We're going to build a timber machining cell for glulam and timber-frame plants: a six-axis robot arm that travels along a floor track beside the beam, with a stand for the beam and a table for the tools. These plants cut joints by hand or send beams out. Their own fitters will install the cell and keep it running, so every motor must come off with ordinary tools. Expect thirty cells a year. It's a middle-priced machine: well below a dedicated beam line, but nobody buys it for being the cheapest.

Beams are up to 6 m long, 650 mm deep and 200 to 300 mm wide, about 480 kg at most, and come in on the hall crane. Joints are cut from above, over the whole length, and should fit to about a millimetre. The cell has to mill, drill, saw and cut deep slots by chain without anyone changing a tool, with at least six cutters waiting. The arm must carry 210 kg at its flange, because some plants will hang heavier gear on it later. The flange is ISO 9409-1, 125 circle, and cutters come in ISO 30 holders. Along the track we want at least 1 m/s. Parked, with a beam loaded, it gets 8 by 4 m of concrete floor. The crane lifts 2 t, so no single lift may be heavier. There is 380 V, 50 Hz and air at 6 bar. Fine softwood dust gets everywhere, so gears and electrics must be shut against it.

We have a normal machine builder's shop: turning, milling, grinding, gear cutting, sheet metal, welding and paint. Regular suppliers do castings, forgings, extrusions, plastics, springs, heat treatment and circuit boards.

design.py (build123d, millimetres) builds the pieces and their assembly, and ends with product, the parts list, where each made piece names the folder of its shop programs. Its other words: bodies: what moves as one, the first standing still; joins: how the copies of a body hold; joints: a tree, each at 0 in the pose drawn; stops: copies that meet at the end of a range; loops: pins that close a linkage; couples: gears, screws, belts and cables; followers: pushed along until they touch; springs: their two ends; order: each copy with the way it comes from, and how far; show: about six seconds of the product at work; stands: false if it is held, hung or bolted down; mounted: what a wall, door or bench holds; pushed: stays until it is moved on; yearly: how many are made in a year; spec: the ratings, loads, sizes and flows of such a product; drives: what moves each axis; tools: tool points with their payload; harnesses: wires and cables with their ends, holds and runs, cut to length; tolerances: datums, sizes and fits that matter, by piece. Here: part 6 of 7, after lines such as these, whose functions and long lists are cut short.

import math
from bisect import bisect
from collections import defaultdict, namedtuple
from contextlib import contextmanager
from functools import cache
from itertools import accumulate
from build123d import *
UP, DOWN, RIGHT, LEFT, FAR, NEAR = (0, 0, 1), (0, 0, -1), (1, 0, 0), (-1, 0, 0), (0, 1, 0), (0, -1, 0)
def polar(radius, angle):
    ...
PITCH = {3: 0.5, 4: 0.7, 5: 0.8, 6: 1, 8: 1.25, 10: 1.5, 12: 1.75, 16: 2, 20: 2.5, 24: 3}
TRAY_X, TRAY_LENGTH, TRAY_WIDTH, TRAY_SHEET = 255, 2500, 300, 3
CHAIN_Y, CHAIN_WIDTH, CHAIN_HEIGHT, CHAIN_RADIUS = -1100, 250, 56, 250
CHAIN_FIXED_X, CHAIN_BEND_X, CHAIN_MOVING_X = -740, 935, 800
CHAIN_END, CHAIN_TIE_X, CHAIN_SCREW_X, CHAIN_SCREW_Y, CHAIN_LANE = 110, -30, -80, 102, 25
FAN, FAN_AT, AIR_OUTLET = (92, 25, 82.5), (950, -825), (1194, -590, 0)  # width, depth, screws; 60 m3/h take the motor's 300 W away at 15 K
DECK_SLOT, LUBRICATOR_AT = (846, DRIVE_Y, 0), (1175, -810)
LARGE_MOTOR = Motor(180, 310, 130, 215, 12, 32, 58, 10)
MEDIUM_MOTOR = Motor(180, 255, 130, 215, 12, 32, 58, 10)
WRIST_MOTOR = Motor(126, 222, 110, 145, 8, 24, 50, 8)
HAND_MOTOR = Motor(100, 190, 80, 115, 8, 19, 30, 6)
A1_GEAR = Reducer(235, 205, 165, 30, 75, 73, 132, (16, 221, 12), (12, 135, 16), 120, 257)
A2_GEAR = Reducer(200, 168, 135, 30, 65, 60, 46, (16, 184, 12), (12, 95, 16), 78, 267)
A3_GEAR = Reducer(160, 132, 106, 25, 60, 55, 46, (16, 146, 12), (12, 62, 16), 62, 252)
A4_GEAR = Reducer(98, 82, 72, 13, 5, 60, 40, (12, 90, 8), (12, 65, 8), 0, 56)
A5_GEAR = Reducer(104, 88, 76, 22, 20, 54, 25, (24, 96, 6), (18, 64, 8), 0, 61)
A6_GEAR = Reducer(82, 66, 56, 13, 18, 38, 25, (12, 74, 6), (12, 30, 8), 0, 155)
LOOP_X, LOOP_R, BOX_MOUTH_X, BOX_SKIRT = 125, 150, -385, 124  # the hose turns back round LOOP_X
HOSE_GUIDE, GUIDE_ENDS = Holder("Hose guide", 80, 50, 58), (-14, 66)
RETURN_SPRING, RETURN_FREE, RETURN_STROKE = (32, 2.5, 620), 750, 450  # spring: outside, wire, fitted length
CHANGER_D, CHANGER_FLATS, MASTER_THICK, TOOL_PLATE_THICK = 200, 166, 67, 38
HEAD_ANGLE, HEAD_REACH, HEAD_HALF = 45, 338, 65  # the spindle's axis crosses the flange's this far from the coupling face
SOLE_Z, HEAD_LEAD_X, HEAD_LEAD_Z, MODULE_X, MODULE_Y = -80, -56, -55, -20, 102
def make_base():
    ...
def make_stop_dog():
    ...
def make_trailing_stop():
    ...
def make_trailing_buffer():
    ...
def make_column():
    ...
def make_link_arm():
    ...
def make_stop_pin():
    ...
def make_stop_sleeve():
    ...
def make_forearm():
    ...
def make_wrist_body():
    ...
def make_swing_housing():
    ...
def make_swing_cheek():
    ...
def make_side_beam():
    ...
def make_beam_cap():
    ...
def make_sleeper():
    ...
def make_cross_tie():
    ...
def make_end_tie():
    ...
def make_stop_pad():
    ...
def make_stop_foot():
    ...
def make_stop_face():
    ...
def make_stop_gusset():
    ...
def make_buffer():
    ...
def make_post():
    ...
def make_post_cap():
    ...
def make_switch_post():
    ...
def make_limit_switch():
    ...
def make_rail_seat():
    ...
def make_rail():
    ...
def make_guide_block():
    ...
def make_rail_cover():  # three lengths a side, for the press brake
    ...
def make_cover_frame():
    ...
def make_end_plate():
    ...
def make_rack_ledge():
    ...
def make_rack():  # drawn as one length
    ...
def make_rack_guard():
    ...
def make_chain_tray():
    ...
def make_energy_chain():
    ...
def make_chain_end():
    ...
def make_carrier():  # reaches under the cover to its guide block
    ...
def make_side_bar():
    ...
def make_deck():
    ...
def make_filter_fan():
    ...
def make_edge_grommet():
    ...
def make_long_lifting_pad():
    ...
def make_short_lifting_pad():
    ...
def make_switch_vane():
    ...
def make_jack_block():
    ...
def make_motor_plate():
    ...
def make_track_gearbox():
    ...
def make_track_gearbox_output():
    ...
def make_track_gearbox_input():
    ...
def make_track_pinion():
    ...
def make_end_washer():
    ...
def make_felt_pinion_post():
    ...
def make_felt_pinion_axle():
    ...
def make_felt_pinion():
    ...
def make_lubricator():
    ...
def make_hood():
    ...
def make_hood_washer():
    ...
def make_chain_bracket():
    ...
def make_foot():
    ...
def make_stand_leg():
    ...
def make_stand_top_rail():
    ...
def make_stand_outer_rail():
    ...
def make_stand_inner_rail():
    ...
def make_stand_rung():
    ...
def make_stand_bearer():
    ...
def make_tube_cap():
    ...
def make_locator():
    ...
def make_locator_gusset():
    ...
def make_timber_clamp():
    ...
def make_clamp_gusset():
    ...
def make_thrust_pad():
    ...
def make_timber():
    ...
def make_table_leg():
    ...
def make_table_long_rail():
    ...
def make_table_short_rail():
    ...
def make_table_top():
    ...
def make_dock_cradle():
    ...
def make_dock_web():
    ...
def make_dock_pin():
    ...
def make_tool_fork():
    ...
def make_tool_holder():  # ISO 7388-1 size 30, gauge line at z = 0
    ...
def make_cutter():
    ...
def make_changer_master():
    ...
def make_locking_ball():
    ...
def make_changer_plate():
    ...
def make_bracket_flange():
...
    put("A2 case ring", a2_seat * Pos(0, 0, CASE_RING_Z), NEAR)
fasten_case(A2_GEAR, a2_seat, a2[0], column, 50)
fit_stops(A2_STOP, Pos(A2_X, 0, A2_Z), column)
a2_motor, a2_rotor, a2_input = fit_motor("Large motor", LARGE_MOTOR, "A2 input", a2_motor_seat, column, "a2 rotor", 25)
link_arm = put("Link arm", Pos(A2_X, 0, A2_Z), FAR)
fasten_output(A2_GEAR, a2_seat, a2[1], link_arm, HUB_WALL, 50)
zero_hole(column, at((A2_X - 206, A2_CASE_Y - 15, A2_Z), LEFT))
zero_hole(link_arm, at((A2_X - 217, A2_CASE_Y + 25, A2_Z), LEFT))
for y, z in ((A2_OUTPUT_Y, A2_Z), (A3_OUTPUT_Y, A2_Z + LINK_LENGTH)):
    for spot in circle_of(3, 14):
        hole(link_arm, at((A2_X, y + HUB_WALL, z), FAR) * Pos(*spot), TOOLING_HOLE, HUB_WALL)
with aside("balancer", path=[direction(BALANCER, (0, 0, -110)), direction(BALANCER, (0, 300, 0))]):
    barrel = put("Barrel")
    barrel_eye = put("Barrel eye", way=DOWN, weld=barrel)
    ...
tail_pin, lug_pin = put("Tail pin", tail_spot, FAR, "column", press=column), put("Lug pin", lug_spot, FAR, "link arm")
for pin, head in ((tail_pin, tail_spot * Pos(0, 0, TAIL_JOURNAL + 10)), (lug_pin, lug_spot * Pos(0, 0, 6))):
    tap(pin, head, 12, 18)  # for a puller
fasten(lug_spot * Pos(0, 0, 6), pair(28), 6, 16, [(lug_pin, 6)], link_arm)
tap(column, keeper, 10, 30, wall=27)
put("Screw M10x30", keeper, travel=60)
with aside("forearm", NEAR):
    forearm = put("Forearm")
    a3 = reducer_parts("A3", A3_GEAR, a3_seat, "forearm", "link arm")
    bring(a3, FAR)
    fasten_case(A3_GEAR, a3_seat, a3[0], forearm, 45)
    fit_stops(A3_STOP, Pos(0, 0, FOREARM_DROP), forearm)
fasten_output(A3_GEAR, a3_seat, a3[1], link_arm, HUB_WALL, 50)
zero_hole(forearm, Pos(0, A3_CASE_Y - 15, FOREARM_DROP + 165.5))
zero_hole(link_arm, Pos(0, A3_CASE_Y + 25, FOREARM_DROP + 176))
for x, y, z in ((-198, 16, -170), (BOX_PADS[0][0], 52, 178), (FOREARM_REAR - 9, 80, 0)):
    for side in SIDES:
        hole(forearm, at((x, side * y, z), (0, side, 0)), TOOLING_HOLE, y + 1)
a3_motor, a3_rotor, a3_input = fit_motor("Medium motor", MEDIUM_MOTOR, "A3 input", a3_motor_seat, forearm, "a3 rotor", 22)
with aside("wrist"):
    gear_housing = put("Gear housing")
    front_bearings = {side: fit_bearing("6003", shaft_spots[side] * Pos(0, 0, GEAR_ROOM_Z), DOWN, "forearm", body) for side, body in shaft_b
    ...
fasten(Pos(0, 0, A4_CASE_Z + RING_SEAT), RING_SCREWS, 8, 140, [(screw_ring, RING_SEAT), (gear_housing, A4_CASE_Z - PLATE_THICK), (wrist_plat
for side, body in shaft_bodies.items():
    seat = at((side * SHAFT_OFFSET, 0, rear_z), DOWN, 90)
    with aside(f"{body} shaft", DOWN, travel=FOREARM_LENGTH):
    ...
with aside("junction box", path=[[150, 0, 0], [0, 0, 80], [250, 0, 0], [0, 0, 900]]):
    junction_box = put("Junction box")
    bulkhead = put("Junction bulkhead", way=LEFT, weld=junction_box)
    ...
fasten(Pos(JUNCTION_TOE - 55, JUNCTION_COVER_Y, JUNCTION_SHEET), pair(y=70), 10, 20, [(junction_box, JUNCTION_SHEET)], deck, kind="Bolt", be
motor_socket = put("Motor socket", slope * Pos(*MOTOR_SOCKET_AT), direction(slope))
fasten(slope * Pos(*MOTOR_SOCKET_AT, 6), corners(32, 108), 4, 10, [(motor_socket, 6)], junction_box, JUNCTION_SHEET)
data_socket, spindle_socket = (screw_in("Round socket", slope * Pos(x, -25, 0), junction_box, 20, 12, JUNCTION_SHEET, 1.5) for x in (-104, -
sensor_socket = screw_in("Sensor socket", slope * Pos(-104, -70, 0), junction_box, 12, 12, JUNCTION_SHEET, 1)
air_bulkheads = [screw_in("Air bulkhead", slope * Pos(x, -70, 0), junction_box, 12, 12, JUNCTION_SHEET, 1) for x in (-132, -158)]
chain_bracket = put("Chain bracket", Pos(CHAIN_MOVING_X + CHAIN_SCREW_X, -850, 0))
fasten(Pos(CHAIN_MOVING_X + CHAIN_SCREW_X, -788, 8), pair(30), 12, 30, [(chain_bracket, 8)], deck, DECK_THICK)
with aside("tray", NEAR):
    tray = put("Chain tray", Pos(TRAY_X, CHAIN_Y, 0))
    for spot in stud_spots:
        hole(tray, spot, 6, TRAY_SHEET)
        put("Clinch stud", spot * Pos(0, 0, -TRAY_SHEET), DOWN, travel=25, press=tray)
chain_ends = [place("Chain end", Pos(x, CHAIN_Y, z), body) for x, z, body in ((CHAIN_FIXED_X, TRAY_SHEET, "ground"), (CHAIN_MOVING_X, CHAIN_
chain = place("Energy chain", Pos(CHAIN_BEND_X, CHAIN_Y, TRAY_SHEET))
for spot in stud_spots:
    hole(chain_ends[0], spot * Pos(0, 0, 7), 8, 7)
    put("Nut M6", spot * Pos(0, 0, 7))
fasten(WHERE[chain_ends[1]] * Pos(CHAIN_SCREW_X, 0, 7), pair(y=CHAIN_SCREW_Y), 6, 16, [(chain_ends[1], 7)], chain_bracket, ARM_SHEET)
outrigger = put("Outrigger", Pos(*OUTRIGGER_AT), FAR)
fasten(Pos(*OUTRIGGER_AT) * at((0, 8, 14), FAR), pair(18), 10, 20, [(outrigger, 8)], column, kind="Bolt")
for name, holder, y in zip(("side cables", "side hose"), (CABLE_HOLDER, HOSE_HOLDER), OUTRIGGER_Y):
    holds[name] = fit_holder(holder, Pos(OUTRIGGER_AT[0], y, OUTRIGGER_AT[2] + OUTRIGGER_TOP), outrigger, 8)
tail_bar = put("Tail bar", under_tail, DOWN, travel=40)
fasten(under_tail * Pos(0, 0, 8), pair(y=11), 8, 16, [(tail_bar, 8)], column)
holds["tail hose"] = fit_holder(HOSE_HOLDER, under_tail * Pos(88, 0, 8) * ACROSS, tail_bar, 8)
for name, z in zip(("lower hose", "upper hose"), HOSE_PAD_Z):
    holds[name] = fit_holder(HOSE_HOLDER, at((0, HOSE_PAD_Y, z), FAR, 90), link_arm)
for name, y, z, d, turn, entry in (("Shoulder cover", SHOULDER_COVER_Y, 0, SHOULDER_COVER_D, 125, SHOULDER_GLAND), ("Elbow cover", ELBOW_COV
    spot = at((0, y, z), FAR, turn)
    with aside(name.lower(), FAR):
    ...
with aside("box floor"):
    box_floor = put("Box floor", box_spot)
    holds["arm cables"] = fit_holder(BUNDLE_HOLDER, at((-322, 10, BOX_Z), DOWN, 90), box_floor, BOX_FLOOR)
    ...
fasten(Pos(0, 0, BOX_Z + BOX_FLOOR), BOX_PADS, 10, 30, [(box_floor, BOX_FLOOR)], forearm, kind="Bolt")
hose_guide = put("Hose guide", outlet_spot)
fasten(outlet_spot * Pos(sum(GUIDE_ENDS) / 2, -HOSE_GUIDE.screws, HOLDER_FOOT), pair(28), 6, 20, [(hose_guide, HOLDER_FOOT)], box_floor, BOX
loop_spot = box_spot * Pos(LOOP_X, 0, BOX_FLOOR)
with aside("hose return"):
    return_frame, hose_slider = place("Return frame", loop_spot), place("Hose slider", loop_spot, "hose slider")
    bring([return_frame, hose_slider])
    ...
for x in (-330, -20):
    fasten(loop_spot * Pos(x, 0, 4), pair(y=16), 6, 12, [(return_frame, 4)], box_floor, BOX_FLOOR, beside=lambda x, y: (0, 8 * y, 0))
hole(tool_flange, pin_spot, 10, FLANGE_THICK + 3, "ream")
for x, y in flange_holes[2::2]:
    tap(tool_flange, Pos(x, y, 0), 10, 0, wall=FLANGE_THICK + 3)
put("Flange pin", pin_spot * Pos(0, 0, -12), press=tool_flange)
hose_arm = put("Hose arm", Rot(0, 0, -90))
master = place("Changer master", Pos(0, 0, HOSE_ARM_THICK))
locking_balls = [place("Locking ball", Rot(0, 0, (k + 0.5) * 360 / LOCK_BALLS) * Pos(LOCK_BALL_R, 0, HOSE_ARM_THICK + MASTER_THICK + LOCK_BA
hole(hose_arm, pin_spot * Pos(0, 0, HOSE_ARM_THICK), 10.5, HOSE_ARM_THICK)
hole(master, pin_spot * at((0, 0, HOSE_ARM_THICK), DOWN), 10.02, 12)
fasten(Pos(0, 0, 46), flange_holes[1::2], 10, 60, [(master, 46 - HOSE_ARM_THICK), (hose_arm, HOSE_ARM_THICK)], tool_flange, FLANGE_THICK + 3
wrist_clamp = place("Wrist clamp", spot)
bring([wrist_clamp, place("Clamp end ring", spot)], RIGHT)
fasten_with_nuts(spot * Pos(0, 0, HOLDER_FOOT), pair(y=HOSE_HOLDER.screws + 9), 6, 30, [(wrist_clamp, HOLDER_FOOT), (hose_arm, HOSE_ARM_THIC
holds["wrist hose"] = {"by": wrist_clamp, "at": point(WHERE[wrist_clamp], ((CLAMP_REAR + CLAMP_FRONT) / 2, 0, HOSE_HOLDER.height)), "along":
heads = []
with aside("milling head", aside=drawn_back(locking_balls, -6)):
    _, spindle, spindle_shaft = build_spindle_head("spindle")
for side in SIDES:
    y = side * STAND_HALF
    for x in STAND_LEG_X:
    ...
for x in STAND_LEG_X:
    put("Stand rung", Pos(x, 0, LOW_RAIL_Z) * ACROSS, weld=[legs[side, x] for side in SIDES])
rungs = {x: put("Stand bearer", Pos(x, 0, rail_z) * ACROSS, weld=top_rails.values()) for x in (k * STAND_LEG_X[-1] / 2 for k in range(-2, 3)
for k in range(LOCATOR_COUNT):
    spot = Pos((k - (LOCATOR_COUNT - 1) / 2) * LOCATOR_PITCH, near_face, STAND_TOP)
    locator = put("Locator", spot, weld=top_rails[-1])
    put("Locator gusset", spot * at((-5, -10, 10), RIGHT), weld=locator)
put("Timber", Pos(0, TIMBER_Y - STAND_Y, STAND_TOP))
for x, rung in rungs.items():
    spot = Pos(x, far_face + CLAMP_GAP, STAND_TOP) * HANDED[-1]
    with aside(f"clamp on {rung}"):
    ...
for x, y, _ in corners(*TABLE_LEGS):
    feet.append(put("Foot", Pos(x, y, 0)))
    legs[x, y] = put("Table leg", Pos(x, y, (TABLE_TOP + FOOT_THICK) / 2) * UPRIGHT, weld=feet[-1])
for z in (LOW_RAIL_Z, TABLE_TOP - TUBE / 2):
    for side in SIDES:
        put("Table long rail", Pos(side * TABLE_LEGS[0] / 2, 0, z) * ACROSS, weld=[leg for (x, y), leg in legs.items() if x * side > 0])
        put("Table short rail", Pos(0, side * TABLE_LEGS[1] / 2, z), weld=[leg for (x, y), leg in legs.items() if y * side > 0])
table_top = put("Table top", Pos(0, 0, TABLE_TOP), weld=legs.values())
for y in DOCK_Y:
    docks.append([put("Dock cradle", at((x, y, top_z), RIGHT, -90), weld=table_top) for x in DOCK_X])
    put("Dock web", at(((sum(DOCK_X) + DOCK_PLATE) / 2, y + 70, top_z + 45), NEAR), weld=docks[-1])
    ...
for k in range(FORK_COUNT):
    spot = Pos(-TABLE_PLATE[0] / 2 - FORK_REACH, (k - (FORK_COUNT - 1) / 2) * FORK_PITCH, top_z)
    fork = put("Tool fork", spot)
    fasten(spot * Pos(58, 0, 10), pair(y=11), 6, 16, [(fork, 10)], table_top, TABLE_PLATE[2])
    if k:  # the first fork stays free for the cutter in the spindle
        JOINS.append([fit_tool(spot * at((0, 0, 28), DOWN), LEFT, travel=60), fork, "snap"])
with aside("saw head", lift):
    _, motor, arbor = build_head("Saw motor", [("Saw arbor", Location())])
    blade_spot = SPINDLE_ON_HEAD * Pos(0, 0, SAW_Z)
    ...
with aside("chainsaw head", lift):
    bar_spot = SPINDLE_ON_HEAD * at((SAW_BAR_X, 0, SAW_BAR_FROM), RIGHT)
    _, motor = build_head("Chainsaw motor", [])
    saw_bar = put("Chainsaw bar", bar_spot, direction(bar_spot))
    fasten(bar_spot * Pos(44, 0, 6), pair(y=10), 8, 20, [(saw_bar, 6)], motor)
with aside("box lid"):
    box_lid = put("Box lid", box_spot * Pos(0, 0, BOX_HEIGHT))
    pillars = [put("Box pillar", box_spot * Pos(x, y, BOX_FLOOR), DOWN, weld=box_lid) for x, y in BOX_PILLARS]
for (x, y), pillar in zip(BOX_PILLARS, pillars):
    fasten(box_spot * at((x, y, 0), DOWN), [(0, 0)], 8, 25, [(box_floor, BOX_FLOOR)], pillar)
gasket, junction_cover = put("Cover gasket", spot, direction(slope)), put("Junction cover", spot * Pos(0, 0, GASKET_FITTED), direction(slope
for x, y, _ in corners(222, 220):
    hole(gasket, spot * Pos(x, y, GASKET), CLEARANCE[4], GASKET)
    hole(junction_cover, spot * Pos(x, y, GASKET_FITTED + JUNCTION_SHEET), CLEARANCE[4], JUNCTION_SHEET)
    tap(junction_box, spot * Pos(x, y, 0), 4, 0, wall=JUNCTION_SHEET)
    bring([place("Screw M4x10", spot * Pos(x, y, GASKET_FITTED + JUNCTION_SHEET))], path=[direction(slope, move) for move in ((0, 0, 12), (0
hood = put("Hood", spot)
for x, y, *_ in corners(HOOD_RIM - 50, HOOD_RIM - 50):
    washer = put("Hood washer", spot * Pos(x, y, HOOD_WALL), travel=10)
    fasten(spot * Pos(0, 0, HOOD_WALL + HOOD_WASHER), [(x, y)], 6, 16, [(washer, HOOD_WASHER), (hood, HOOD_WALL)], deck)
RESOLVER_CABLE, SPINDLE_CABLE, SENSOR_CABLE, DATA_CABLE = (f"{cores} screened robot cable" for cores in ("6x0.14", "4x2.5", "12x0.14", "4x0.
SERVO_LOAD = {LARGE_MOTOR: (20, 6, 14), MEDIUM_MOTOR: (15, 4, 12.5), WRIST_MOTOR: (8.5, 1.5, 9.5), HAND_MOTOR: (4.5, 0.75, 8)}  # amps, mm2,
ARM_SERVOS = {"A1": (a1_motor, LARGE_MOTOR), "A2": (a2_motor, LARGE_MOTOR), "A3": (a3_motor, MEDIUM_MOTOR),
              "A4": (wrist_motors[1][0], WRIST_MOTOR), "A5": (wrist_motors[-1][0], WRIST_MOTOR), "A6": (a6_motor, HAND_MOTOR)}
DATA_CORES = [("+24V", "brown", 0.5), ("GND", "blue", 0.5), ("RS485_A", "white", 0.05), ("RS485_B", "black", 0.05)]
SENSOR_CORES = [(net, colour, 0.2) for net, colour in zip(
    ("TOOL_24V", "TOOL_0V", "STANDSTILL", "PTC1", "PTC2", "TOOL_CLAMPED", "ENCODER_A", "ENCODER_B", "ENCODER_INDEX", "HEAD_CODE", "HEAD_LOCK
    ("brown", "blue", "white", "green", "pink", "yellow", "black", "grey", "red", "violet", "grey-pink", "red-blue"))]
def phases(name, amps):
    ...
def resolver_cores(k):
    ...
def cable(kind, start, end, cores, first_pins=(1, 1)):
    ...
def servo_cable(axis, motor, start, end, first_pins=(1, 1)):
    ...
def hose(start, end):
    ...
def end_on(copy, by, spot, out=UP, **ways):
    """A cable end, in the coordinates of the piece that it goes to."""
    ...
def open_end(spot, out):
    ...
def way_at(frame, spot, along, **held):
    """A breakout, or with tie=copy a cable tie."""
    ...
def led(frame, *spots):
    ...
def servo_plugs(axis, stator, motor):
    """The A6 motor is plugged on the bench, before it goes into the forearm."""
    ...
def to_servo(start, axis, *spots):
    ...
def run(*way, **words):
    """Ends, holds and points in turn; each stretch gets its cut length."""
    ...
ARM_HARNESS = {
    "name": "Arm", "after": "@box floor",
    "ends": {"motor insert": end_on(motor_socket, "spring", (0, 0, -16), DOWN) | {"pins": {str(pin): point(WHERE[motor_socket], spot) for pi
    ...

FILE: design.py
# Each line's socket, and how it is connected inside and outside the junction box
TOOL_LINES = {"spindle": (spindle_socket, "solder", "M23 4"), "sensor": (sensor_socket, "solder", "M12 12"),
              "release": (air_bulkheads[0], "fitting", "fitting"), "drawbar": (air_bulkheads[1], "fitting", "fitting")}
TOOL_HOSE = {
    "name": "Tool hose", "after": "@milling head",
    "ends": {**{f"{line} insert": end_on(socket, inside, (0, 0, -12), DOWN) for line, (socket, inside, *_) in TOOL_LINES.items()},
             "module": end_on(master, "lead", (MODULE_X, MODULE_Y, MASTER_THICK / 2), RIGHT)},
    "holds": {**{name: holds[name] for name in ("tool entry", "base hose", "tail hose", "side hose", "lower hose", "upper hose", "arm hose", "loop hose", "box inlet", "wrist hose")},
              "socket fan": way_at(WHERE[holds["tool entry"]["by"]], (-15, 0, -60), (0.5, 0, 1))},
    "runs": [*[run(f"{line} insert", "socket fan") for line in TOOL_LINES], run("socket fan", "tool entry", "base hose"),
             run("base hose", *led(COLUMN, (60, -45, 70), (0, -22, 200), (-5, -22, 500), (0, -30, 700), (141, -175, 745), (349, -232, 642), (530, -160, 530)), "tail hose",
                 *led(COLUMN, (560, 330, 480), (370, 480, 500)), "side hose", *led(COLUMN, (-196, 495, 531), (-335, 460, 694)), "lower hose", "upper hose",
                 *led(FOREARM, (10, 490, -20), (-40, 520, 110), (-210, 485, 175), (-385, 345, 175), (-450, 180, 165)), "arm hose", cover="conduit 48"),
             run("arm hose", "loop hose", *led(FOREARM, (-330, -325, 15), (-385, -360, -15), (-475, -350, 55), (-525, -335, 175)), "box inlet", cover="conduit 36"),
             run("box inlet", *led(FOREARM * loop_spot, *[(*polar(LOOP_R, angle), HOSE_GUIDE.height) for angle in range(-90, 91, 30)]), *led(WHERE[hose_guide], (0, 0, HOSE_GUIDE.height), (-500, 3, HOSE_GUIDE.height)),
                 "wrist hose", cover="conduit 48"),
             run("wrist hose", *led(FLANGE, (262, 12, 25), (225, 75, 58), (120, MODULE_Y, 45)), "module", cover="sleeve")],
    "cables": [cable(SPINDLE_CABLE, "module", "spindle insert", phases("SPINDLE", 13)), cable(SENSOR_CABLE, "module", "sensor insert", SENSOR_CORES, (5, 1)),
               hose("release insert", "module"), hose("drawbar insert", "module")],
}


def through_chain(name, lane, bundle, to_deck, ends, runs, cables, **fans):
    """A lane of the energy chain: its cables come from the cabinet, and are tied to both end brackets and to the deck."""
    y, z = CHAIN_LANE * (lane + 0.5), 7 + bundle / 2
    bend = [[CHAIN_BEND_X + x, CHAIN_Y + y, TRAY_SHEET + z + CHAIN_RADIUS + up] for x, up in ((0, -CHAIN_RADIUS), (CHAIN_RADIUS, 0), (0, CHAIN_RADIUS))]
    ties = {f"{name} {end}": way_at(WHERE[bracket], (CHAIN_TIE_X, y, z), RIGHT, tie=bracket) for end, bracket in zip(("in", "out"), chain_ends)}
    return {"name": name.capitalize() + " feed", "after": "@milling head", "cables": cables,
            "ends": {"cabinet": open_end(point(WHERE[chain_ends[0]], (-CHAIN_END - 40, y, z)), RIGHT), **ends},
            "holds": {**ties, f"{name} tie": holds[f"{name} tie"], **{f"{name} {word}": way for word, way in fans.items()}},
            "runs": [run("cabinet", f"{name} in"), run(f"{name} in", *bend, f"{name} out", chain=True), run(f"{name} out", *led(CARRIAGE, *to_deck), f"{name} tie", cover="sleeve"), *runs]}


def switch_cable(switch):
    return {"name": f"{switch} cable", "after": holds[switch]["tie"],
            "ends": {"switch": end_on(switch, "M12 4", (-32, 0, 24), LEFT), "cabinet": open_end(point(WHERE[switch], (-150, 280, -265)), NEAR)},
            "holds": {"switch tie": holds[switch]},
            "runs": [run("switch", *led(WHERE[switch], (-100, -5, -5)), "switch tie", *led(WHERE[switch], (-70, -10, -225), (-145, 40, -264)), "cabinet")],
            "cables": [cable("4x0.34 cable", "switch", "cabinet", [("+24V", "brown", 0.1), ("LIMIT_NC", "white", 0.1), ("GND", "blue", 0.1), ("LIMIT_NO", "black", 0.1)])]}


def earth_bond(name, after, source, part):
    return {"name": name, "after": after, "ends": {"source": source, "part": part}, "runs": [run("source", "part")],
            "wires": [["PE", "source.1", "part.1", "10 mm2 green-yellow flex"]]}


def head_lead(plate, motor):
    cores, air = (SENSOR_CORES[:9], [hose("motor", "contacts")]) if motor.startswith("Spindle") else (SENSOR_CORES[:5], [])
    return {"name": f"{motor} lead", "after": motor, "runs": [run("motor", "contacts", cover="sleeve")],
            "ends": {"motor": end_on(motor, "lead", (-HEAD_HALF, 0, HEAD_LEAD_Z), LEFT), "contacts": end_on(plate, "screw", (HEAD_LEAD_X, 0, TOOL_PLATE_THICK))},
            "cables": [cable(SPINDLE_CABLE, "motor", "contacts", phases("SPINDLE", 13)), cable(SENSOR_CABLE, "motor", "contacts", cores, (5, 5)), *air]}


MOTOR_FEED = through_chain(
    "motor", -3, 34, [(570, -1090, 150), (515, -850, 70)],
    {"motor plug": end_on(motor_socket, "heavy-duty 36", (0, 0, 28), row=FAR) | {"amps": 25}, "earth": end_on(earth_stud, "ring M8", (0, 0, 7), NEAR, row=UP)},
    [run("motor tie", *led(CARRIAGE, (600, -420, 60), (700, -270, 230), (680, -150, 295)), "motor plug", cover="sleeve"), run("motor tie", "earth")],
    [servo_cable(axis, motor, "motor plug", "cabinet", (6 * k + 1, 6 * k + 1)) for k, (axis, (_, motor)) in enumerate(ARM_SERVOS.items())],
) | {"wires": [["PE", "cabinet.37", "earth.1", "16 mm2 green-yellow flex"]]}
TOOL_FEED = through_chain(
    "tool", 0, 20, [(610, -1020, 140), (565, -820, 60)],
    {"data plug": end_on(data_socket, "M23 4", (0, 0, 22)) | {"keyed": "signal insert"},
     **{f"{line} plug": end_on(socket, outside, (0, 0, 22)) | {"keyed": f"marked {line}"} for line, (socket, _, outside) in TOOL_LINES.items()}},
    [run("tool tie", *led(CARRIAGE, (640, -440, 30)), "tool fan", cover="sleeve"), *[run("tool fan", f"{line} plug") for line in ("data", *TOOL_LINES)]],
    [cable(SPINDLE_CABLE, "spindle plug", "cabinet", phases("SPINDLE", 13)), cable(SENSOR_CABLE, "sensor plug", "cabinet", SENSOR_CORES, (1, 5)),
     cable(DATA_CABLE, "data plug", "cabinet", DATA_CORES, (1, 17)), hose("release plug", "cabinet"), hose("drawbar plug", "cabinet")],
    fan=way_at(CARRIAGE, (720, -290, 120), (0, 1, 0.7)))
TRACK_FEED = through_chain(
    "track", 2, 16, [(600, -1025, 110), (570, -960, -10)], servo_plugs("Track", track_motor, MEDIUM_MOTOR) | {"hood fan": end_on(hood_fan, "lead", (-FAN[0] / 2, -20, FAN[1] / 2), LEFT)},
    [run("track tie", *led(CARRIAGE, (800, -710, -100)), "track fan", cover="sleeve"), *to_servo("track fan", "Track"), run("track tie", "hood fan")],
    [servo_cable("TRACK", MEDIUM_MOTOR, "Track power", "cabinet"), cable(RESOLVER_CABLE, "Track resolver", "cabinet", resolver_cores(7), (1, 7)),
     cable("2x0.34 robot cable", "hood fan", "cabinet", [("+24V", "brown", 0.2), ("GND", "blue", 0.2)], (1, 13))],
    fan=way_at(CARRIAGE, DECK_SLOT, UP))
GREASE_LINE = {"name": "Grease line", "after": lubricator, "cables": [hose("pump", "axle")], "runs": [run("pump", "axle")],
               "ends": {"pump": end_on(lubricator, "fitting", (25, -30, -165), DOWN), "axle": end_on("Felt pinion axle-1", "fitting", (12, 0, 41), RIGHT)}}
EARTH_BONDS = [earth_bond("Box earth", "@junction box", end_on(bond_stud, "ring M8", (0, 0, 7), FAR, row=UP), end_on(box_stud, "ring M8", (0, 0, 7), NEAR, row=UP)),
               earth_bond("Bed earth", bed_stud, open_end(point(WHERE[bed_stud], (-140, 0, 8)), RIGHT), end_on(bed_stud, "ring M8", (0, 0, 7), LEFT, row=UP))]
HARNESSES = [*EARTH_BONDS, ARM_HARNESS, TOOL_HOSE, MOTOR_FEED, TOOL_FEED, TRACK_FEED, GREASE_LINE, *map(switch_cable, switches), *[head_lead(*head) for head in heads]]


def copies(name, piece):
    return [spot * piece for spot in PLACES[name]]


if __name__ == "__main__":
    assembly = Compound(children=[
        *copies("Sleeper", make_sleeper()),  # Sleeper
        *copies("Side beam", make_side_beam()),  # Side beam
        *copies("Beam cap", make_beam_cap()),  # Beam cap
        *copies("Cross tie", make_cross_tie()),  # Cross tie
        *copies("End tie", make_end_tie()),  # End tie
        *copies("Stop pad", make_stop_pad()),  # Stop pad
        *copies("Rail seat", make_rail_seat()),  # Rail seat
        *copies("Rack ledge", make_rack_ledge()),  # Rack ledge
        *copies("Cover frame", make_cover_frame()),  # Cover frame
        *copies("Rail", make_rail()),  # Rail
        *copies("Screw M12x35", make_screw(12, 35)),  # Screw M12x35
        *copies("Guide block", make_guide_block()),  # Guide block
        *copies("Rack", make_rack()),  # Rack
        *copies("Screw M10x45", make_screw(10, 45)),  # Screw M10x45
        *copies("Rack guard", make_rack_guard()),  # Rack guard
        *copies("Screw M6x12", make_screw(6, 12)),  # Screw M6x12
        *copies("Post", make_post()),  # Post
        *copies("Post cap", make_post_cap()),  # Post cap
        *copies("Bolt M10x20", make_bolt(10, 20)),  # Bolt M10x20
        *copies("Switch post", make_switch_post()),  # Switch post
        *copies("Screw M8x20", make_screw(8, 20)),  # Screw M8x20
        *copies("Limit switch", make_limit_switch()),  # Limit switch
        *copies("Screw M5x12", make_screw(5, 12)),  # Screw M5x12
        *copies("Tie mount", make_tie_mount()),  # Tie mount
        *copies("Earth stud", make_earth_stud()),  # Earth stud
        *copies("Stop foot", make_stop_foot()),  # Stop foot
        *copies("Stop face", make_stop_face()),  # Stop face
        *copies("Stop gusset", make_stop_gusset()),  # Stop gusset
        *copies("Buffer", make_buffer()),  # Buffer
        *copies("Side bar", make_side_bar()),  # Side bar
        *copies("Carrier", make_carrier()),  # Carrier
        *copies("Screw M10x30", make_screw(10, 30)),  # Screw M10x30
        *copies("Rail cover", make_rail_cover()),  # Rail cover
        *copies("End plate", make_end_plate()),  # End plate
        *copies("Deck", make_deck()),  # Deck
        *copies("Jack block", make_jack_block()),  # Jack block
        *copies("Switch vane", make_switch_vane()),  # Switch vane
        *copies("Felt pinion post", make_felt_pinion_post()),  # Felt pinion post
        *copies("Edge grommet", make_edge_grommet()),  # Edge grommet
        *copies("Screw M5x16", make_screw(5, 16)),  # Screw M5x16
        *copies("Screw M16x60", make_screw(16, 60)),  # Screw M16x60
        *copies("Long lifting pad", make_long_lifting_pad()),  # Long lifting pad
        *copies("Short lifting pad", make_short_lifting_pad()),  # Short lifting pad
        *copies("Track gearbox", make_track_gearbox()),  # Track gearbox
        *copies("Track gearbox output", make_track_gearbox_output()),  # Track gearbox output
        *copies("Motor plate", make_motor_plate()),  # Motor plate
        *copies("Track pinion", make_track_pinion()),  # Track pinion
        *copies("End washer", make_end_washer()),  # End washer
        *copies("Bolt M16x40", make_bolt(16, 40)),  # Bolt M16x40
        *copies("Bolt M10x40", make_bolt(10, 40)),  # Bolt M10x40
        *copies("Nut M10", make_nut_m10()),  # Nut M10
        *copies("Medium motor", make_medium_motor()),  # Medium motor
        *copies("Medium motor rotor", make_medium_motor_rotor()),  # Medium motor rotor
        *copies("Medium motor brake", make_medium_motor_brake()),  # Medium motor brake
        *copies("Medium motor resolver", make_medium_motor_resolver()),  # Medium motor resolver
        *copies("Track gearbox input", make_track_gearbox_input()),  # Track gearbox input
        *copies("Short set screw", make_short_set_screw()),  # Short set screw
        *copies("Screw M12x30", make_screw(12, 30)),  # Screw M12x30
        *copies("Felt pinion axle", make_felt_pinion_axle()),  # Felt pinion axle
        *copies("Felt pinion", make_felt_pinion()),  # Felt pinion
        *copies("Lubricator", make_lubricator()),  # Lubricator
        *copies("Screw M8x50", make_screw(8, 50)),  # Screw M8x50
        *copies("Filter fan", make_filter_fan()),  # Filter fan
        *copies("Screw M4x35", make_screw(4, 35)),  # Screw M4x35
        *copies("Hose holder", make_hose_holder()),  # Hose holder
        *copies("Screw M6x20", make_screw(6, 20)),  # Screw M6x20
        *copies("Base pin", make_base_pin()),  # Base pin
        *copies("Diamond pin", make_diamond_pin()),  # Diamond pin
        *copies("Column", make_column()),  # Column
        *copies("A1 reducer", make_a1_reducer()),  # A1 reducer
        *copies("A1 output", make_a1_output()),  # A1 output
        *copies("A1 lip seal", make_a1_lip_seal()),  # A1 lip seal
        *copies("A1 main bearing", make_a1_main_bearing()),  # A1 main bearing
        *copies("A1 cycloidal disc", make_a1_cycloidal_disc()),  # A1 cycloidal disc
        *copies("A1 crankshaft", make_a1_crankshaft()),  # A1 crankshaft
        *copies("A1 centre gear", make_a1_centre_gear()),  # A1 centre gear
        *copies("A1 case ring", make_a1_case_ring()),  # A1 case ring
        *copies("Screw M12x50", make_screw(12, 50)),  # Screw M12x50
        *copies("Base", make_base()),  # Base
        *copies("Stop dog", make_stop_dog()),  # Stop dog
        *copies("Screw M12x60", make_screw(12, 60)),  # Screw M12x60
        *copies("Trailing stop", make_trailing_stop()),  # Trailing stop
        *copies("Trailing buffer", make_trailing_buffer()),  # Trailing buffer
        *copies("Drain valve", make_drain_valve()),  # Drain valve
        *copies("Screw M16x50", make_screw(16, 50)),  # Screw M16x50
        *copies("Bolt M24x60", make_bolt(24, 60)),  # Bolt M24x60
        *copies("Tube seal", make_tube_seal()),  # Tube seal
        *copies("Trunnion seal", make_trunnion_seal()),  # Trunnion seal
        *copies("Cable post", make_cable_post()),  # Cable post
        *copies("Oil plug", make_oil_plug()),  # Oil plug
        *copies("Large motor", make_large_motor()),  # Large motor

        *copies("Large motor rotor", make_large_motor_rotor()),  # Large motor rotor
        *copies("Large motor brake", make_large_motor_brake()),  # Large motor brake
        *copies("Large motor resolver", make_large_motor_resolver()),  # Large motor resolver
        *copies("A1 input", make_a1_input()),  # A1 input
        *copies("Motor ring", make_motor_ring()),  # Motor ring
        *copies("A2 reducer", make_a2_reducer()),  # A2 reducer
        *copies("A2 output", make_a2_output()),  # A2 output
        *copies("A2 lip seal", make_a2_lip_seal()),  # A2 lip seal
        *copies("A2 main bearing", make_a2_main_bearing()),  # A2 main bearing
        *copies("A2 cycloidal disc", make_a2_cycloidal_disc()),  # A2 cycloidal disc
        *copies("A2 crankshaft", make_a2_crankshaft()),  # A2 crankshaft
        *copies("A2 case ring", make_a2_case_ring()),  # A2 case ring
        *copies("Stop pin", make_stop_pin()),  # Stop pin
        *copies("Stop sleeve", make_stop_sleeve()),  # Stop sleeve
        *copies("A2 input", make_a2_input()),  # A2 input
        *copies("Link arm", make_link_arm()),  # Link arm
        *copies("Barrel", make_barrel()),  # Barrel
        *copies("Barrel eye", make_barrel_eye()),  # Barrel eye
        *copies("Manifold", make_manifold()),  # Manifold
        *copies("Breather", make_breather()),  # Breather
        *copies("Piston rod", make_piston_rod()),  # Piston rod
        *copies("Rod ring", make_rod_ring()),  # Rod ring
        *copies("Piston", make_piston()),  # Piston
        *copies("Piston seal", make_piston_seal()),  # Piston seal
        *copies("Guide ring", make_guide_ring()),  # Guide ring
        *copies("Rod gland", make_rod_gland()),  # Rod gland
        *copies("Rod seal", make_rod_seal()),  # Rod seal
        *copies("Rod bush", make_rod_bush()),  # Rod bush
        *copies("Rod wiper", make_rod_wiper()),  # Rod wiper
        *copies("Gland ring", make_gland_ring()),  # Gland ring
        *copies("Rod eye", make_rod_eye()),  # Rod eye
        *copies("Tail bush", make_tail_bush()),  # Tail bush
        *copies("Accumulator", make_accumulator()),  # Accumulator
        *copies("Filling valve", make_filling_valve()),  # Filling valve
        *copies("Bursting disc", make_bursting_disc()),  # Bursting disc
        *copies("Pressure gauge", make_pressure_gauge()),  # Pressure gauge
        *copies("Tail pin", make_tail_pin()),  # Tail pin
        *copies("Lug pin", make_lug_pin()),  # Lug pin
        *copies("Screw M6x16", make_screw(6, 16)),  # Screw M6x16
        *copies("Forearm", make_forearm()),  # Forearm
        *copies("A3 reducer", make_a3_reducer()),  # A3 reducer
        *copies("A3 output", make_a3_output()),  # A3 output
        *copies("A3 lip seal", make_a3_lip_seal()),  # A3 lip seal
        *copies("A3 main bearing", make_a3_main_bearing()),  # A3 main bearing
        *copies("A3 cycloidal disc", make_a3_cycloidal_disc()),  # A3 cycloidal disc
        *copies("A3 crankshaft", make_a3_crankshaft()),  # A3 crankshaft
        *copies("Screw M12x45", make_screw(12, 45)),  # Screw M12x45
        *copies("A3 input", make_a3_input()),  # A3 input
        *copies("Gear housing", make_gear_housing()),  # Gear housing
        *copies("Bearing 6003 outer", make_bearing_6003_outer()),  # Bearing 6003 outer
        *copies("Bearing 6003 inner", make_bearing_6003_inner()),  # Bearing 6003 inner
        *copies("A4 reducer", make_a4_reducer()),  # A4 reducer
        *copies("A4 output", make_a4_output()),  # A4 output
        *copies("A4 lip seal", make_a4_lip_seal()),  # A4 lip seal
        *copies("A4 main bearing", make_a4_main_bearing()),  # A4 main bearing
        *copies("A4 input", make_a4_input()),  # A4 input
        *copies("Screw M8x25", make_screw(8, 25)),  # Screw M8x25
        *copies("Dowel", make_dowel()),  # Dowel
        *copies("Taper plug", make_taper_plug()),  # Taper plug
        *copies("A4 wheel", make_a4_wheel()),  # A4 wheel
        *copies("Screw ring", make_screw_ring()),  # Screw ring
        *copies("Wrist body", make_wrist_body()),  # Wrist body
        *copies("Bearing sleeve", make_bearing_sleeve()),  # Bearing sleeve
        *copies("Bearing 6005 outer", make_bearing_6005_outer()),  # Bearing 6005 outer
        *copies("Bearing 6005 inner", make_bearing_6005_inner()),  # Bearing 6005 inner
        *copies("A5 tube", make_a5_tube()),  # A5 tube
        *copies("Needle bearing", make_needle_bearing()),  # Needle bearing
        *copies("Circlip 25", make_circlip_25()),  # Circlip 25
        *copies("Tube spacer", make_tube_spacer()),  # Tube spacer
        *copies("Key 25", make_key_25()),  # Key 25
        *copies("Tube mitre gear", make_tube_mitre_gear()),  # Tube mitre gear
        *copies("A6 shaft", make_a6_shaft()),  # A6 shaft
        *copies("Circlip 12", make_circlip_12()),  # Circlip 12
        *copies("Key 12", make_key_12()),  # Key 12
        *copies("Small mitre gear", make_small_mitre_gear()),  # Small mitre gear
        *copies("Wrist buffer", make_wrist_buffer()),  # Wrist buffer
        *copies("Washer screw M8x25", make_washer_screw(8, 25)),  # Washer screw M8x25
        *copies("Wrist cover", make_wrist_cover()),  # Wrist cover
        *copies("Trunnion", make_trunnion()),  # Trunnion
        *copies("Swing cheek", make_swing_cheek()),  # Swing cheek
        *copies("Bearing 6009 outer", make_bearing_6009_outer()),  # Bearing 6009 outer
        *copies("Bearing 6009 inner", make_bearing_6009_inner()),  # Bearing 6009 inner
        *copies("Shaft spacer", make_shaft_spacer()),  # Shaft spacer
        *copies("Bearing 6001 outer", make_bearing_6001_outer()),  # Bearing 6001 outer
        *copies("Bearing 6001 inner", make_bearing_6001_inner()),  # Bearing 6001 inner
        *copies("A5 reducer", make_a5_reducer()),  # A5 reducer
        *copies("A5 output", make_a5_output()),  # A5 output
        *copies("A5 lip seal", make_a5_lip_seal()),  # A5 lip seal
        *copies("A5 main bearing", make_a5_main_bearing()),  # A5 main bearing
        *copies("A5 input", make_a5_input()),  # A5 input
        *copies("Large mitre gear", make_large_mitre_gear()),  # Large mitre gear
        *copies("Screw M6x25", make_screw(6, 25)),  # Screw M6x25
        *copies("Swing housing", make_swing_housing()),  # Swing housing
        *copies("Idler pin", make_idler_pin()),  # Idler pin
        *copies("Lay sleeve", make_lay_sleeve()),  # Lay sleeve
        *copies("Lay shaft", make_lay_shaft()),  # Lay shaft
        *copies("Transfer gear", make_transfer_gear()),  # Transfer gear
        *copies("Idler", make_idler()),  # Idler
        *copies("Transfer cover", make_transfer_cover()),  # Transfer cover
        *copies("Screw M4x12", make_screw(4, 12)),  # Screw M4x12
        *copies("A6 reducer", make_a6_reducer()),  # A6 reducer
        *copies("A6 output", make_a6_output()),  # A6 output
        *copies("A6 lip seal", make_a6_lip_seal()),  # A6 lip seal
        *copies("A6 main bearing", make_a6_main_bearing()),  # A6 main bearing
        *copies("A6 input", make_a6_input()),  # A6 input
        *copies("Tool flange", make_tool_flange()),  # Tool flange
        *copies("A4 pinion", make_a4_pinion()),  # A4 pinion
        *copies("A5 pinion", make_a5_pinion()),  # A5 pinion
        *copies("A5 wheel", make_a5_wheel()),  # A5 wheel
        *copies("Hand coupling", make_hand_coupling()),  # Hand coupling
        *copies("Set screw", make_set_screw()),  # Set screw
        *copies("Wrist plate", make_wrist_plate()),  # Wrist plate
        *copies("Shaft seal", make_shaft_seal()),  # Shaft seal
        *copies("Screw M6x40", make_screw(6, 40)),  # Screw M6x40
        *copies("Hand motor", make_hand_motor()),  # Hand motor
        *copies("Hand motor rotor", make_hand_motor_rotor()),  # Hand motor rotor
        *copies("Hand motor brake", make_hand_motor_brake()),  # Hand motor brake
        *copies("Hand motor resolver", make_hand_motor_resolver()),  # Hand motor resolver
        *copies("Screw M8x30", make_screw(8, 30)),  # Screw M8x30
        *copies("Screw M8x140", make_screw(8, 140)),  # Screw M8x140
        *copies("Shaft socket", make_shaft_socket()),  # Shaft socket
        *copies("Connecting shaft", make_connecting_shaft()),  # Connecting shaft
        *copies("Shaft coupling", make_shaft_coupling()),  # Shaft coupling
        *copies("Wrist motor", make_wrist_motor()),  # Wrist motor
        *copies("Wrist motor rotor", make_wrist_motor_rotor()),  # Wrist motor rotor
        *copies("Wrist motor brake", make_wrist_motor_brake()),  # Wrist motor brake
        *copies("Wrist motor resolver", make_wrist_motor_resolver()),  # Wrist motor resolver
        *copies("Junction box", make_junction_box()),  # Junction box
        *copies("Junction bulkhead", make_junction_bulkhead()),  # Junction bulkhead
        *copies("Junction side", make_junction_side()),  # Junction side
        *copies("Board wall", make_board_wall()),  # Board wall
        *copies("Earth boss", make_earth_boss()),  # Earth boss
        *copies("Power entry", make_power_entry()),  # Power entry
        *copies("Screw M5x20", make_screw(5, 20)),  # Screw M5x20
        *copies("Signal entry", make_signal_entry()),  # Signal entry
        *copies("Board standoff", make_board_standoff()),  # Board standoff
        *copies("Resolver board", make_resolver_board()),  # Resolver board
        *copies("Screw M3x6", make_screw(3, 6)),  # Screw M3x6
        *copies("Motor socket", make_motor_socket()),  # Motor socket
        *copies("Screw M4x10", make_screw(4, 10)),  # Screw M4x10
        *copies("Round socket", make_round_socket()),  # Round socket
        *copies("Sensor socket", make_sensor_socket()),  # Sensor socket
        *copies("Air bulkhead", make_air_bulkhead()),  # Air bulkhead
        *copies("Chain bracket", make_chain_bracket()),  # Chain bracket
        *copies("Chain tray", make_chain_tray()),  # Chain tray
        *copies("Clinch stud", make_clinch_stud()),  # Clinch stud
        *copies("Chain end", make_chain_end()),  # Chain end
        *copies("Energy chain", make_energy_chain()),  # Energy chain
        *copies("Nut M6", make_nut_m6()),  # Nut M6
        *copies("Outrigger", make_outrigger()),  # Outrigger
        *copies("Cable holder", make_cable_holder()),  # Cable holder
        *copies("Bundle holder", make_bundle_holder()),  # Bundle holder
        *copies("Tail bar", make_tail_bar()),  # Tail bar
        *copies("Screw M8x16", make_screw(8, 16)),  # Screw M8x16
        *copies("Shoulder cover", make_shoulder_cover()),  # Shoulder cover
        *copies("Conduit gland", make_conduit_gland()),  # Conduit gland
        *copies("Elbow gland", make_elbow_gland()),  # Elbow gland
        *copies("Nut M5", make_nut_m5()),  # Nut M5
        *copies("Screw M5x10", make_screw(5, 10)),  # Screw M5x10
        *copies("Elbow cover", make_elbow_cover()),  # Elbow cover
        *copies("Box floor", make_box_floor()),  # Box floor
        *copies("Hose guide", make_hose_guide()),  # Hose guide
        *copies("Return frame", make_return_frame()),  # Return frame
        *copies("Return post", make_return_post()),  # Return post
        *copies("Loop bracket", make_loop_bracket()),  # Loop bracket
        *copies("Wrist clamp", make_wrist_clamp()),  # Wrist clamp
        *copies("Clamp end ring", make_clamp_end_ring()),  # Clamp end ring
        *copies("Hose slider", make_hose_slider()),  # Hose slider
        *copies("Return spring", make_return_spring()),  # Return spring
        *copies("Bolt M10x30", make_bolt(10, 30)),  # Bolt M10x30
        *copies("Flange pin", make_flange_pin()),  # Flange pin
        *copies("Hose arm", make_hose_arm()),  # Hose arm
        *copies("Changer master", make_changer_master()),  # Changer master
        *copies("Locking ball", make_locking_ball()),  # Locking ball
        *copies("Screw M10x60", make_screw(10, 60)),  # Screw M10x60
        *copies("Screw M6x30", make_screw(6, 30)),  # Screw M6x30
        *copies("Bracket flange", make_bracket_flange()),  # Bracket flange
        *copies("Bracket cheek", make_bracket_cheek()),  # Bracket cheek
        *copies("Bracket web", make_bracket_web()),  # Bracket web
        *copies("Bracket sole", make_bracket_sole()),  # Bracket sole
        *copies("Bracket cover", make_bracket_cover()),  # Bracket cover
        *copies("Spindle", make_spindle()),  # Spindle
        *copies("Spindle shaft", make_spindle_shaft()),  # Spindle shaft
        *copies("Drawbar jaw", make_drawbar_jaw()),  # Drawbar jaw
        *copies("Changer plate", make_changer_plate()),  # Changer plate
        *copies("Screw M10x40", make_screw(10, 40)),  # Screw M10x40
        *copies("Tool holder", make_tool_holder()),  # Tool holder
        *copies("Cutter", make_cutter()),  # Cutter
        *copies("Foot", make_foot()),  # Foot
        *copies("Stand leg", make_stand_leg()),  # Stand leg
        *copies("Stand outer rail", make_stand_outer_rail()),  # Stand outer rail
        *copies("Stand inner rail", make_stand_inner_rail()),  # Stand inner rail
        *copies("Stand top rail", make_stand_top_rail()),  # Stand top rail
        *copies("Tube cap", make_tube_cap()),  # Tube cap
        *copies("Stand rung", make_stand_rung()),  # Stand rung
        *copies("Stand bearer", make_stand_bearer()),  # Stand bearer
        *copies("Locator", make_locator()),  # Locator
        *copies("Locator gusset", make_locator_gusset()),  # Locator gusset
        *copies("Timber", make_timber()),  # Timber
        *copies("Timber clamp", make_timber_clamp()),  # Timber clamp
        *copies("Clamp gusset", make_clamp_gusset()),  # Clamp gusset
        *copies("Screw M12x25", make_screw(12, 25)),  # Screw M12x25
        *copies("Thrust pad", make_thrust_pad()),  # Thrust pad
        *copies("Table leg", make_table_leg()),  # Table leg
        *copies("Table long rail", make_table_long_rail()),  # Table long rail
        *copies("Table short rail", make_table_short_rail()),  # Table short rail
        *copies("Table top", make_table_top()),  # Table top
        *copies("Dock cradle", make_dock_cradle()),  # Dock cradle
        *copies("Dock web", make_dock_web()),  # Dock web
        *copies("Dock pin", make_dock_pin()),  # Dock pin
        *copies("Tool fork", make_tool_fork()),  # Tool fork
        *copies("Saw motor", make_saw_motor()),  # Saw motor
        *copies("Saw arbor", make_saw_arbor()),  # Saw arbor
        *copies("Saw blade", make_saw_blade()),  # Saw blade
        *copies("Saw flange", make_saw_flange()),  # Saw flange
        *copies("Chainsaw motor", make_chainsaw_motor()),  # Chainsaw motor
        *copies("Chainsaw bar", make_chainsaw_bar()),  # Chainsaw bar
        *copies("Box lid", make_box_lid()),  # Box lid
        *copies("Box pillar", make_box_pillar()),  # Box pillar
        *copies("Cover gasket", make_cover_gasket()),  # Cover gasket
        *copies("Junction cover", make_junction_cover()),  # Junction cover
        *copies("Hood", make_hood()),  # Hood
        *copies("Hood washer", make_hood_washer()),  # Hood washer
    ])

# ---------------------------------------------------------------- the product

STEEL, STRONG_STEEL, TOUGH_STEEL, GEAR_STEEL, SHAFT_STEEL = "mild steel S235", "structural steel S355", "alloy steel 42CrMo4", "case-hardening steel 16MnCr5", "hardened shaft steel"
IRON, CAST_ALLOY, ALLOY, SHEET_ALLOY = "ductile iron", "aluminium A356", "aluminium 6061-T6", "aluminium 5052-H32"  # the foundry treats A356 to T6
ORANGE, YELLOW, MINT, GREY, LIGHT_GREY = "#f59a14 paint", "#e6d51e paint", "#2fb380 paint", "#8f8f8c paint", "#b9b9b5 paint"
DARK_GREY, BASE_GREY, MOTOR_GREY, SILVER, BRIGHT, GROUND = "#3c3c3c paint", "#4b4846 paint", "#4a4c4e paint", "#8a8f92 paint", "aluminium", "ground steel"
GUIDE = "profile rail and carriage 45, long, low, 95 kN"
CHAIN = "enclosed energy chain 250 x 56, radius 250, with end brackets"
TRACK_GEARBOX = "planetary gearbox size 180, 16 to 1, 750 N m"
FELT_PINION = "felt lubricating pinion, module 4, 30 teeth, on its axle"
TRUNNION_BEARING = "sealed deep-groove ball bearing 6009-2RS, 45 x 75 x 16"
HOSE_SLIDE = f"dress pack return for conduit size 48, stroke {RETURN_STROKE}: twin-rod slide with deflecting shoe"
WRIST_CLAMP = "heavy conduit end clamp, size 48, with two latched shells and an end ring"
SERVO = "AC servo motor 400 V {} kW, {} N m and {} A at stall, {} rpm at most, with oil-tight shaft seal, 24 V holding brake and resolver"
LARGE_SERVO, MEDIUM_SERVO, WRIST_SERVO, HAND_SERVO = (SERVO.format(power, torque, SERVO_LOAD[motor][0], speed) for motor, power, torque, speed in (
    (LARGE_MOTOR, 6, 24, 5500), (MEDIUM_MOTOR, 4.8, 20, 5000), (WRIST_MOTOR, 2.4, 7.5, 7500), (HAND_MOTOR, 1.6, 5, 6000)))
A1_REDUCER, A2_REDUCER, A3_REDUCER, A4_REDUCER, A5_REDUCER, A6_REDUCER = (
    f"cycloidal reducer {2 * gear.flange}, {gear.ratio} to 1, with main bearings" for gear in (A1_GEAR, A2_GEAR, A3_GEAR, A4_GEAR, A5_GEAR, A6_GEAR))
A3_REDUCER += ", closed back and input seal"
PRESET_TOOL = "ISO 30 ER32 collet chuck with pull stud, preset with a carbide-tipped cutter 20 x 145, one of the eight with a drill bit of that size"
CHANGER = "pneumatic ball-lock tool changer 300 kg, robot side, with power and signal module"
SPINDLE = "spindle motor 380 V 6 kW, 24000 rpm, ISO 30 automatic tool change, with encoder for oriented stop, thermistor and two locating holes"
SAW_MOTOR = "saw arbor motor 380 V 5.5 kW, 3000 rpm, with pinned flange, standstill sensor, thermistor and two locating holes"
CHAINSAW = "chainsaw motor 380 V 4 kW with sprocket, tensioner, oiler, standstill sensor, thermistor and two locating holes"


def made(folder, material, finish):
    return {"folder": folder, "material": material, "finish": finish}


def bought(text, grams=None, finish=None, **words):
    return {"bought": text, **({"grams": grams, "finish": finish} if grams else {}), **words}


def stud(d, length, pitch=None):
    return {"male": True, "d": d, "pitch": pitch or PITCH[d], "from": [0, 0, 0], "to": [0, 0, -length]}

def with_threads(pieces):
    """Adds the screws, and lists the tapped holes of bought units."""
    for name, piece in pieces.items():
        tapped = [{"male": False, "d": h.d, "pitch": h.pitch, "from": h.at, "to": list(Vector(h.at) + Vector(h.way) * h.depth)} for h in HOLES.get(name, {}).values() if h.kind.startswith("tap")]
        if tapped and "bought" in piece:
            piece["threads"] = piece.get("threads", []) + tapped
    standards = {"Screw": "ISO4762", "Bolt": "ISO4017"}
    return pieces | {name: bought(f"{standards[name.split()[0]]} {name.split()[1]}") for name in PLACES if name not in pieces}


def hinge(name, on, moves, frame, origin=(0, 0, 0), axis=UP, **words):
    return {"name": name, "type": "hinge", "on": on, "moves": moves, "at": point(frame, origin), "axis": direction(frame, axis), **words}


def shaft_joint(body, on, copy):
    """A shaft that turns all round, about the z of one of its pieces."""
    return hinge(body, on, body, WHERE[copy])


def geared(follows, drive, ratio, follower, driver, **words):
    return {"follows": follows, "drive": drive, "ratio": ratio, "between": [follower, driver], **words}


def servo(joint, stator, rotor, rated, peak, speed, **words):
    return {"joint": joint, "by": [stator, rotor], "rated": rated, "peak": peak, "speed": speed, "brake": True, **words}


def arm_pose(*angles):
    """The six axes, and how far the tool hose then draws its shoe against the springs."""
    a4, a5, a6 = angles[3:]
    guide, holder = point(WHERE[hose_guide], (0, 0, HOSE_GUIDE.height)), holds["wrist hose"]["at"]
    moved = point(WRIST * Rot(-a4, 0, 0) * Rot(0, -a5, 0) * Rot(-a6, 0, 0) * WRIST.inverse(), holder)
    return {f"a{k}": angle for k, angle in enumerate(angles, 1)} | {"hose return": round((math.dist(guide, moved) - math.dist(guide, holder)) / 2)}


PAID_OUT = {"hose return": RETURN_STROKE}  # the wrist reaches the ends of its ranges only as the hose draws the shoe forward
BEND_STROKE = 250  # of the shoe, with A5 bent to its stop
OVER_ROUND_MORTISE, OVER_SQUARE_MORTISE = arm_pose(-106, -14, 7.5, 14, 53.5, -20), arm_pose(-38.5, 17, -24.5, -17.5, 55.5, 25)

product = {
    "name": "Timber machining cell: six-axis arm on a linear track",
    "yearly": 30,
    "pieces": with_threads({
        "Base": made("base", IRON, BASE_GREY),
        "Column": made("column", IRON, ORANGE),
        "Link arm": made("link_arm", IRON, ORANGE),
        "Forearm": made("forearm", CAST_ALLOY, ORANGE),
        "Wrist body": made("wrist_body", CAST_ALLOY, ORANGE),
        "Swing housing": made("swing_housing", CAST_ALLOY, ORANGE),
        "Swing cheek": made("swing_cheek", CAST_ALLOY, ORANGE),
        "Side beam": made("side_beam", STEEL, GREY),
        "Beam cap": made("beam_cap", STEEL, GREY),
        "Sleeper": made("sleeper", STEEL, GREY),
        "Cross tie": made("cross_tie", STEEL, GREY),
        "End tie": made("end_tie", STEEL, GREY),
        "Stop pad": made("stop_pad", STEEL, GREY),
        "Stop foot": made("stop_foot", STEEL, YELLOW),
        "Stop face": made("stop_face", STEEL, YELLOW),
        "Stop gusset": made("stop_gusset", STEEL, YELLOW),
        "Post": made("post", STRONG_STEEL, GREY),
        "Post cap": made("post_cap", STEEL, LIGHT_GREY),
        "Switch post": made("switch_post", STRONG_STEEL, GREY),
        "Rail seat": made("rail_seat", STEEL, GREY),
        "Rail cover": made("rail_cover", STEEL, "#7d0f2b paint"),
        "Cover frame": made("cover_frame", STEEL, GREY),
        "End plate": made("end_plate", STEEL, GREY),
        "Rack ledge": made("rack_ledge", STEEL, DARK_GREY),
        "Rack guard": made("rack_guard", STEEL, MINT),
        "Chain tray": made("chain_tray", STEEL, "#0a8fb5 paint"),
        "Carrier": made("carrier", STRONG_STEEL, GREY),
        "Side bar": made("side_bar", STRONG_STEEL, DARK_GREY),
        "Deck": made("deck", STRONG_STEEL, GREY),
        "Long lifting pad": made("long_lifting_pad", STEEL, "zinc steel"),
        "Short lifting pad": made("short_lifting_pad", STEEL, "zinc steel"),
        "Switch vane": made("switch_vane", STEEL, GREY),
        "Jack block": made("jack_block", STEEL, GREY),
        "Motor plate": made("motor_plate", STEEL, GREY),
        "Track pinion": made("track_pinion", GEAR_STEEL, "blackened steel"),
        "Felt pinion post": made("felt_pinion_post", STEEL, GREY),
        "Hood": made("hood", "PETG", "#3db81e plastic"),
        "Chain bracket": made("chain_bracket", STEEL, GREY),
        "Foot": made("foot", STEEL, ORANGE),
        "Stand leg": made("stand_leg", STEEL, ORANGE),
        "Stand top rail": made("stand_top_rail", STEEL, ORANGE),
        "Stand outer rail": made("stand_outer_rail", STEEL, ORANGE),
        "Stand inner rail": made("stand_inner_rail", STEEL, ORANGE),
        "Stand rung": made("stand_rung", STEEL, ORANGE),
        "Stand bearer": made("stand_bearer", STEEL, ORANGE),
        "Tube cap": made("tube_cap", STEEL, ORANGE),
        "Locator": made("locator", STEEL, ORANGE),
        "Locator gusset": made("locator_gusset", STEEL, ORANGE),
        "Timber clamp": made("timber_clamp", STEEL, "#7a7040 paint"),
        "Clamp gusset": made("clamp_gusset", STEEL, "#7a7040 paint"),
        "Table leg": made("table_leg", STEEL, ORANGE),
        "Table long rail": made("table_long_rail", STEEL, ORANGE),
        "Table short rail": made("table_short_rail", STEEL, ORANGE),
        "Table top": made("table_top", STEEL, ORANGE),
        "Dock cradle": made("dock_cradle", STEEL, ORANGE),
        "Dock web": made("dock_web", STEEL, ORANGE),
        "Bracket flange": made("bracket_flange", ALLOY, BRIGHT),
        "Bracket cheek": made("bracket_cheek", ALLOY, BRIGHT),
        "Bracket web": made("bracket_web", ALLOY, BRIGHT),
        "Bracket sole": made("bracket_sole", ALLOY, BRIGHT),
        "Bracket cover": made("bracket_cover", SHEET_ALLOY, BRIGHT),
        "Junction box": made("junction_box", STEEL, BASE_GREY),
        "Junction bulkhead": made("junction_bulkhead", STEEL, BASE_GREY),
        "Cover gasket": made("cover_gasket", "foam", "black foam"),
        "Junction side": made("junction_side", STEEL, BASE_GREY),
        "Board wall": made("board_wall", STEEL, BASE_GREY),
        "Earth boss": made("earth_boss", STEEL, BASE_GREY),
        "Junction cover": made("junction_cover", STEEL, LIGHT_GREY),
        "Resolver board": made("resolver_board", "FR4", "green"),
        "Shoulder cover": made("shoulder_cover", STEEL, ORANGE),
        "Elbow cover": made("elbow_cover", STEEL, ORANGE),
        "Outrigger": made("outrigger", STEEL, "black paint"),
        "Tail bar": made("tail_bar", STEEL, "black paint"),
        "Box floor": made("box_floor", SHEET_ALLOY, MOTOR_GREY),
        "Return post": made("return_post", SHEET_ALLOY, "black paint"),
        "Box lid": made("box_lid", SHEET_ALLOY, "#6f7377 paint"),
        "Box pillar": made("box_pillar", ALLOY, MOTOR_GREY),
        "Return spring": made("return_spring", "spring steel", "blackened steel"),
        "Hose arm": made("hose_arm", SHEET_ALLOY, BRIGHT),
        "Loop bracket": made("loop_bracket", SHEET_ALLOY, MOTOR_GREY),
        "Barrel eye": made("barrel_eye", STRONG_STEEL, MOTOR_GREY),
        "Barrel": made("barrel", STRONG_STEEL, MOTOR_GREY),
        "Manifold": made("manifold", STRONG_STEEL, MOTOR_GREY),
        "Rod gland": made("rod_gland", TOUGH_STEEL, MOTOR_GREY),
        "Piston": made("piston", TOUGH_STEEL, GROUND),
        "Piston rod": made("piston_rod", SHAFT_STEEL, "chrome"),
        "Tail pin": made("tail_pin", TOUGH_STEEL, "blackened steel"),
        "Lug pin": made("lug_pin", TOUGH_STEEL, "blackened steel"),
        "Stop pin": made("stop_pin", TOUGH_STEEL, "blackened steel"),
        "Stop dog": made("stop_dog", STRONG_STEEL, "blackened steel"),
        "Trailing stop": made("trailing_stop", STRONG_STEEL, "blackened steel"),
        "Wrist plate": made("wrist_plate", ALLOY, ORANGE),
        "Gear housing": made("gear_housing", ALLOY, ORANGE),
        "Screw ring": made("screw_ring", ALLOY, "black paint"),
        "A4 pinion": made("a4_pinion", GEAR_STEEL, GROUND),
        "A5 pinion": made("a5_pinion", GEAR_STEEL, GROUND),
        "Connecting shaft": made("connecting_shaft", STRONG_STEEL, "blackened steel"),
        "Shaft socket": made("shaft_socket", TOUGH_STEEL, "blackened steel"),
        "Shaft coupling": made("shaft_coupling", STRONG_STEEL, "blackened steel"),
        "Hand coupling": made("hand_coupling", TOUGH_STEEL, "blackened steel"),
        "A4 wheel": made("a4_wheel", GEAR_STEEL, GROUND),
        "A5 wheel": made("a5_wheel", GEAR_STEEL, GROUND),
        "A5 tube": made("a5_tube", TOUGH_STEEL, GROUND),
        "A6 shaft": made("a6_shaft", SHAFT_STEEL, GROUND),
        "Trunnion": made("trunnion", TOUGH_STEEL, GROUND),
        "Lay shaft": made("lay_shaft", SHAFT_STEEL, GROUND),
        "Bearing sleeve": made("bearing_sleeve", ALLOY, BRIGHT),
        "Lay sleeve": made("lay_sleeve", ALLOY, BRIGHT),
        "Wrist cover": made("wrist_cover", ALLOY, ORANGE),
        "Transfer gear": made("transfer_gear", GEAR_STEEL, GROUND),
        "Idler": made("idler", GEAR_STEEL, GROUND),
        "Idler pin": made("idler_pin", TOUGH_STEEL, GROUND),
        "Tube spacer": made("tube_spacer", TOUGH_STEEL, GROUND),
        "Shaft spacer": made("shaft_spacer", TOUGH_STEEL, GROUND),
        "Transfer cover": made("transfer_cover", SHEET_ALLOY, ORANGE),
        "Tool flange": made("tool_flange", TOUGH_STEEL, "blackened steel"),
        "Saw flange": made("saw_flange", TOUGH_STEEL, GROUND),
        "Buffer": bought("polyurethane crane buffer 70 x 80, M12 stud", 320, "#0d6f96 plastic", material="rubber", threads=[stud(12, 18)]),
        "Stop sleeve": bought("hollow polyurethane buffer 50 x 30 x 40, 90 Shore A", 60, "black rubber", material="rubber"),
        "Trailing buffer": bought("polyurethane buffer with a round nose, 18 x 25 x 24, 90 Shore A", 12, "black rubber", material="rubber"),
        "Limit switch": bought("inductive limit switch 40 x 40, 24 V PNP, 10 mm range, M12 socket", 160, LIGHT_GREY),
        "Rail": bought(GUIDE, 22900, GROUND),
        "Guide block": bought(GUIDE, 3000, GROUND),
        "Rack": bought("hardened ground rack, module 4, 39 x 39, 282 teeth in three butted lengths", 37200, "blackened steel"),
        "Energy chain": bought(CHAIN, 12000, "#555555 plastic", material="PA6-GF30"),
        "Chain end": bought(CHAIN, 600, DARK_GREY),
        "Edge grommet": bought("oval rubber grommet 48 x 90 for 35 plate", 25, "black rubber", material="rubber"),
        "Track gearbox": bought(TRACK_GEARBOX, 21000, DARK_GREY),
        "Track gearbox output": bought(TRACK_GEARBOX, 7000, GROUND),
        "Track gearbox input": bought(TRACK_GEARBOX, 900, GROUND),
        "End washer": bought("shaft end washer 17.5 x 70 x 6", 170, "zinc steel"),
        "Felt pinion axle": bought(FELT_PINION, 70, "zinc steel", threads=[stud(10, 14)]),
        "Felt pinion": bought(FELT_PINION, 110, "grey felt", material="felt"),
        "Lubricator": bought("automatic lubricator 400 cm3, battery driven", 1500, MINT),
        "Filter fan": bought("fan 92 x 25, 24 V 4 W, 100 m3/h, with filter guard", 140, "black plastic", material="PBT-GF30"),
        "Hood washer": bought("large washer 6.4 x 18 x 1.6 to ISO 7093", 3, "zinc steel"),
        "Thrust pad": bought("screw-on thrust pad 40 x 10, M12", 90, "blackened steel", threads=[dict(stud(12, 8), male=False)]),
        "Timber": bought("glued spruce beam 300 x 650 x 6030, the workpiece", 480000, "maple", material="spruce", prop=True),
        "Tool fork": bought("ISO 30 tool holder fork with locating key", 70, "white plastic", material="acetal (POM)"),
        "Dock pin": bought("hardened locating pin 8 s6 x 50 with tapered nose", 19, GROUND),
        "Tool holder": bought(PRESET_TOOL, 750, GROUND),
        "Cutter": bought(PRESET_TOOL, 260, DARK_GREY),
        "Changer master": bought(CHANGER, 5200, "#5c9a14 paint"),
        "Locking ball": bought(CHANGER, 7, "chrome"),
        "Changer plate": bought("ball-lock tool changer 300 kg, tool side, with contacts and coding resistor", 2300, "#d6cf1c paint"),
        "Spindle": bought(SPINDLE, 21000, SILVER),
        "Spindle shaft": bought(SPINDLE, 7000, GROUND),
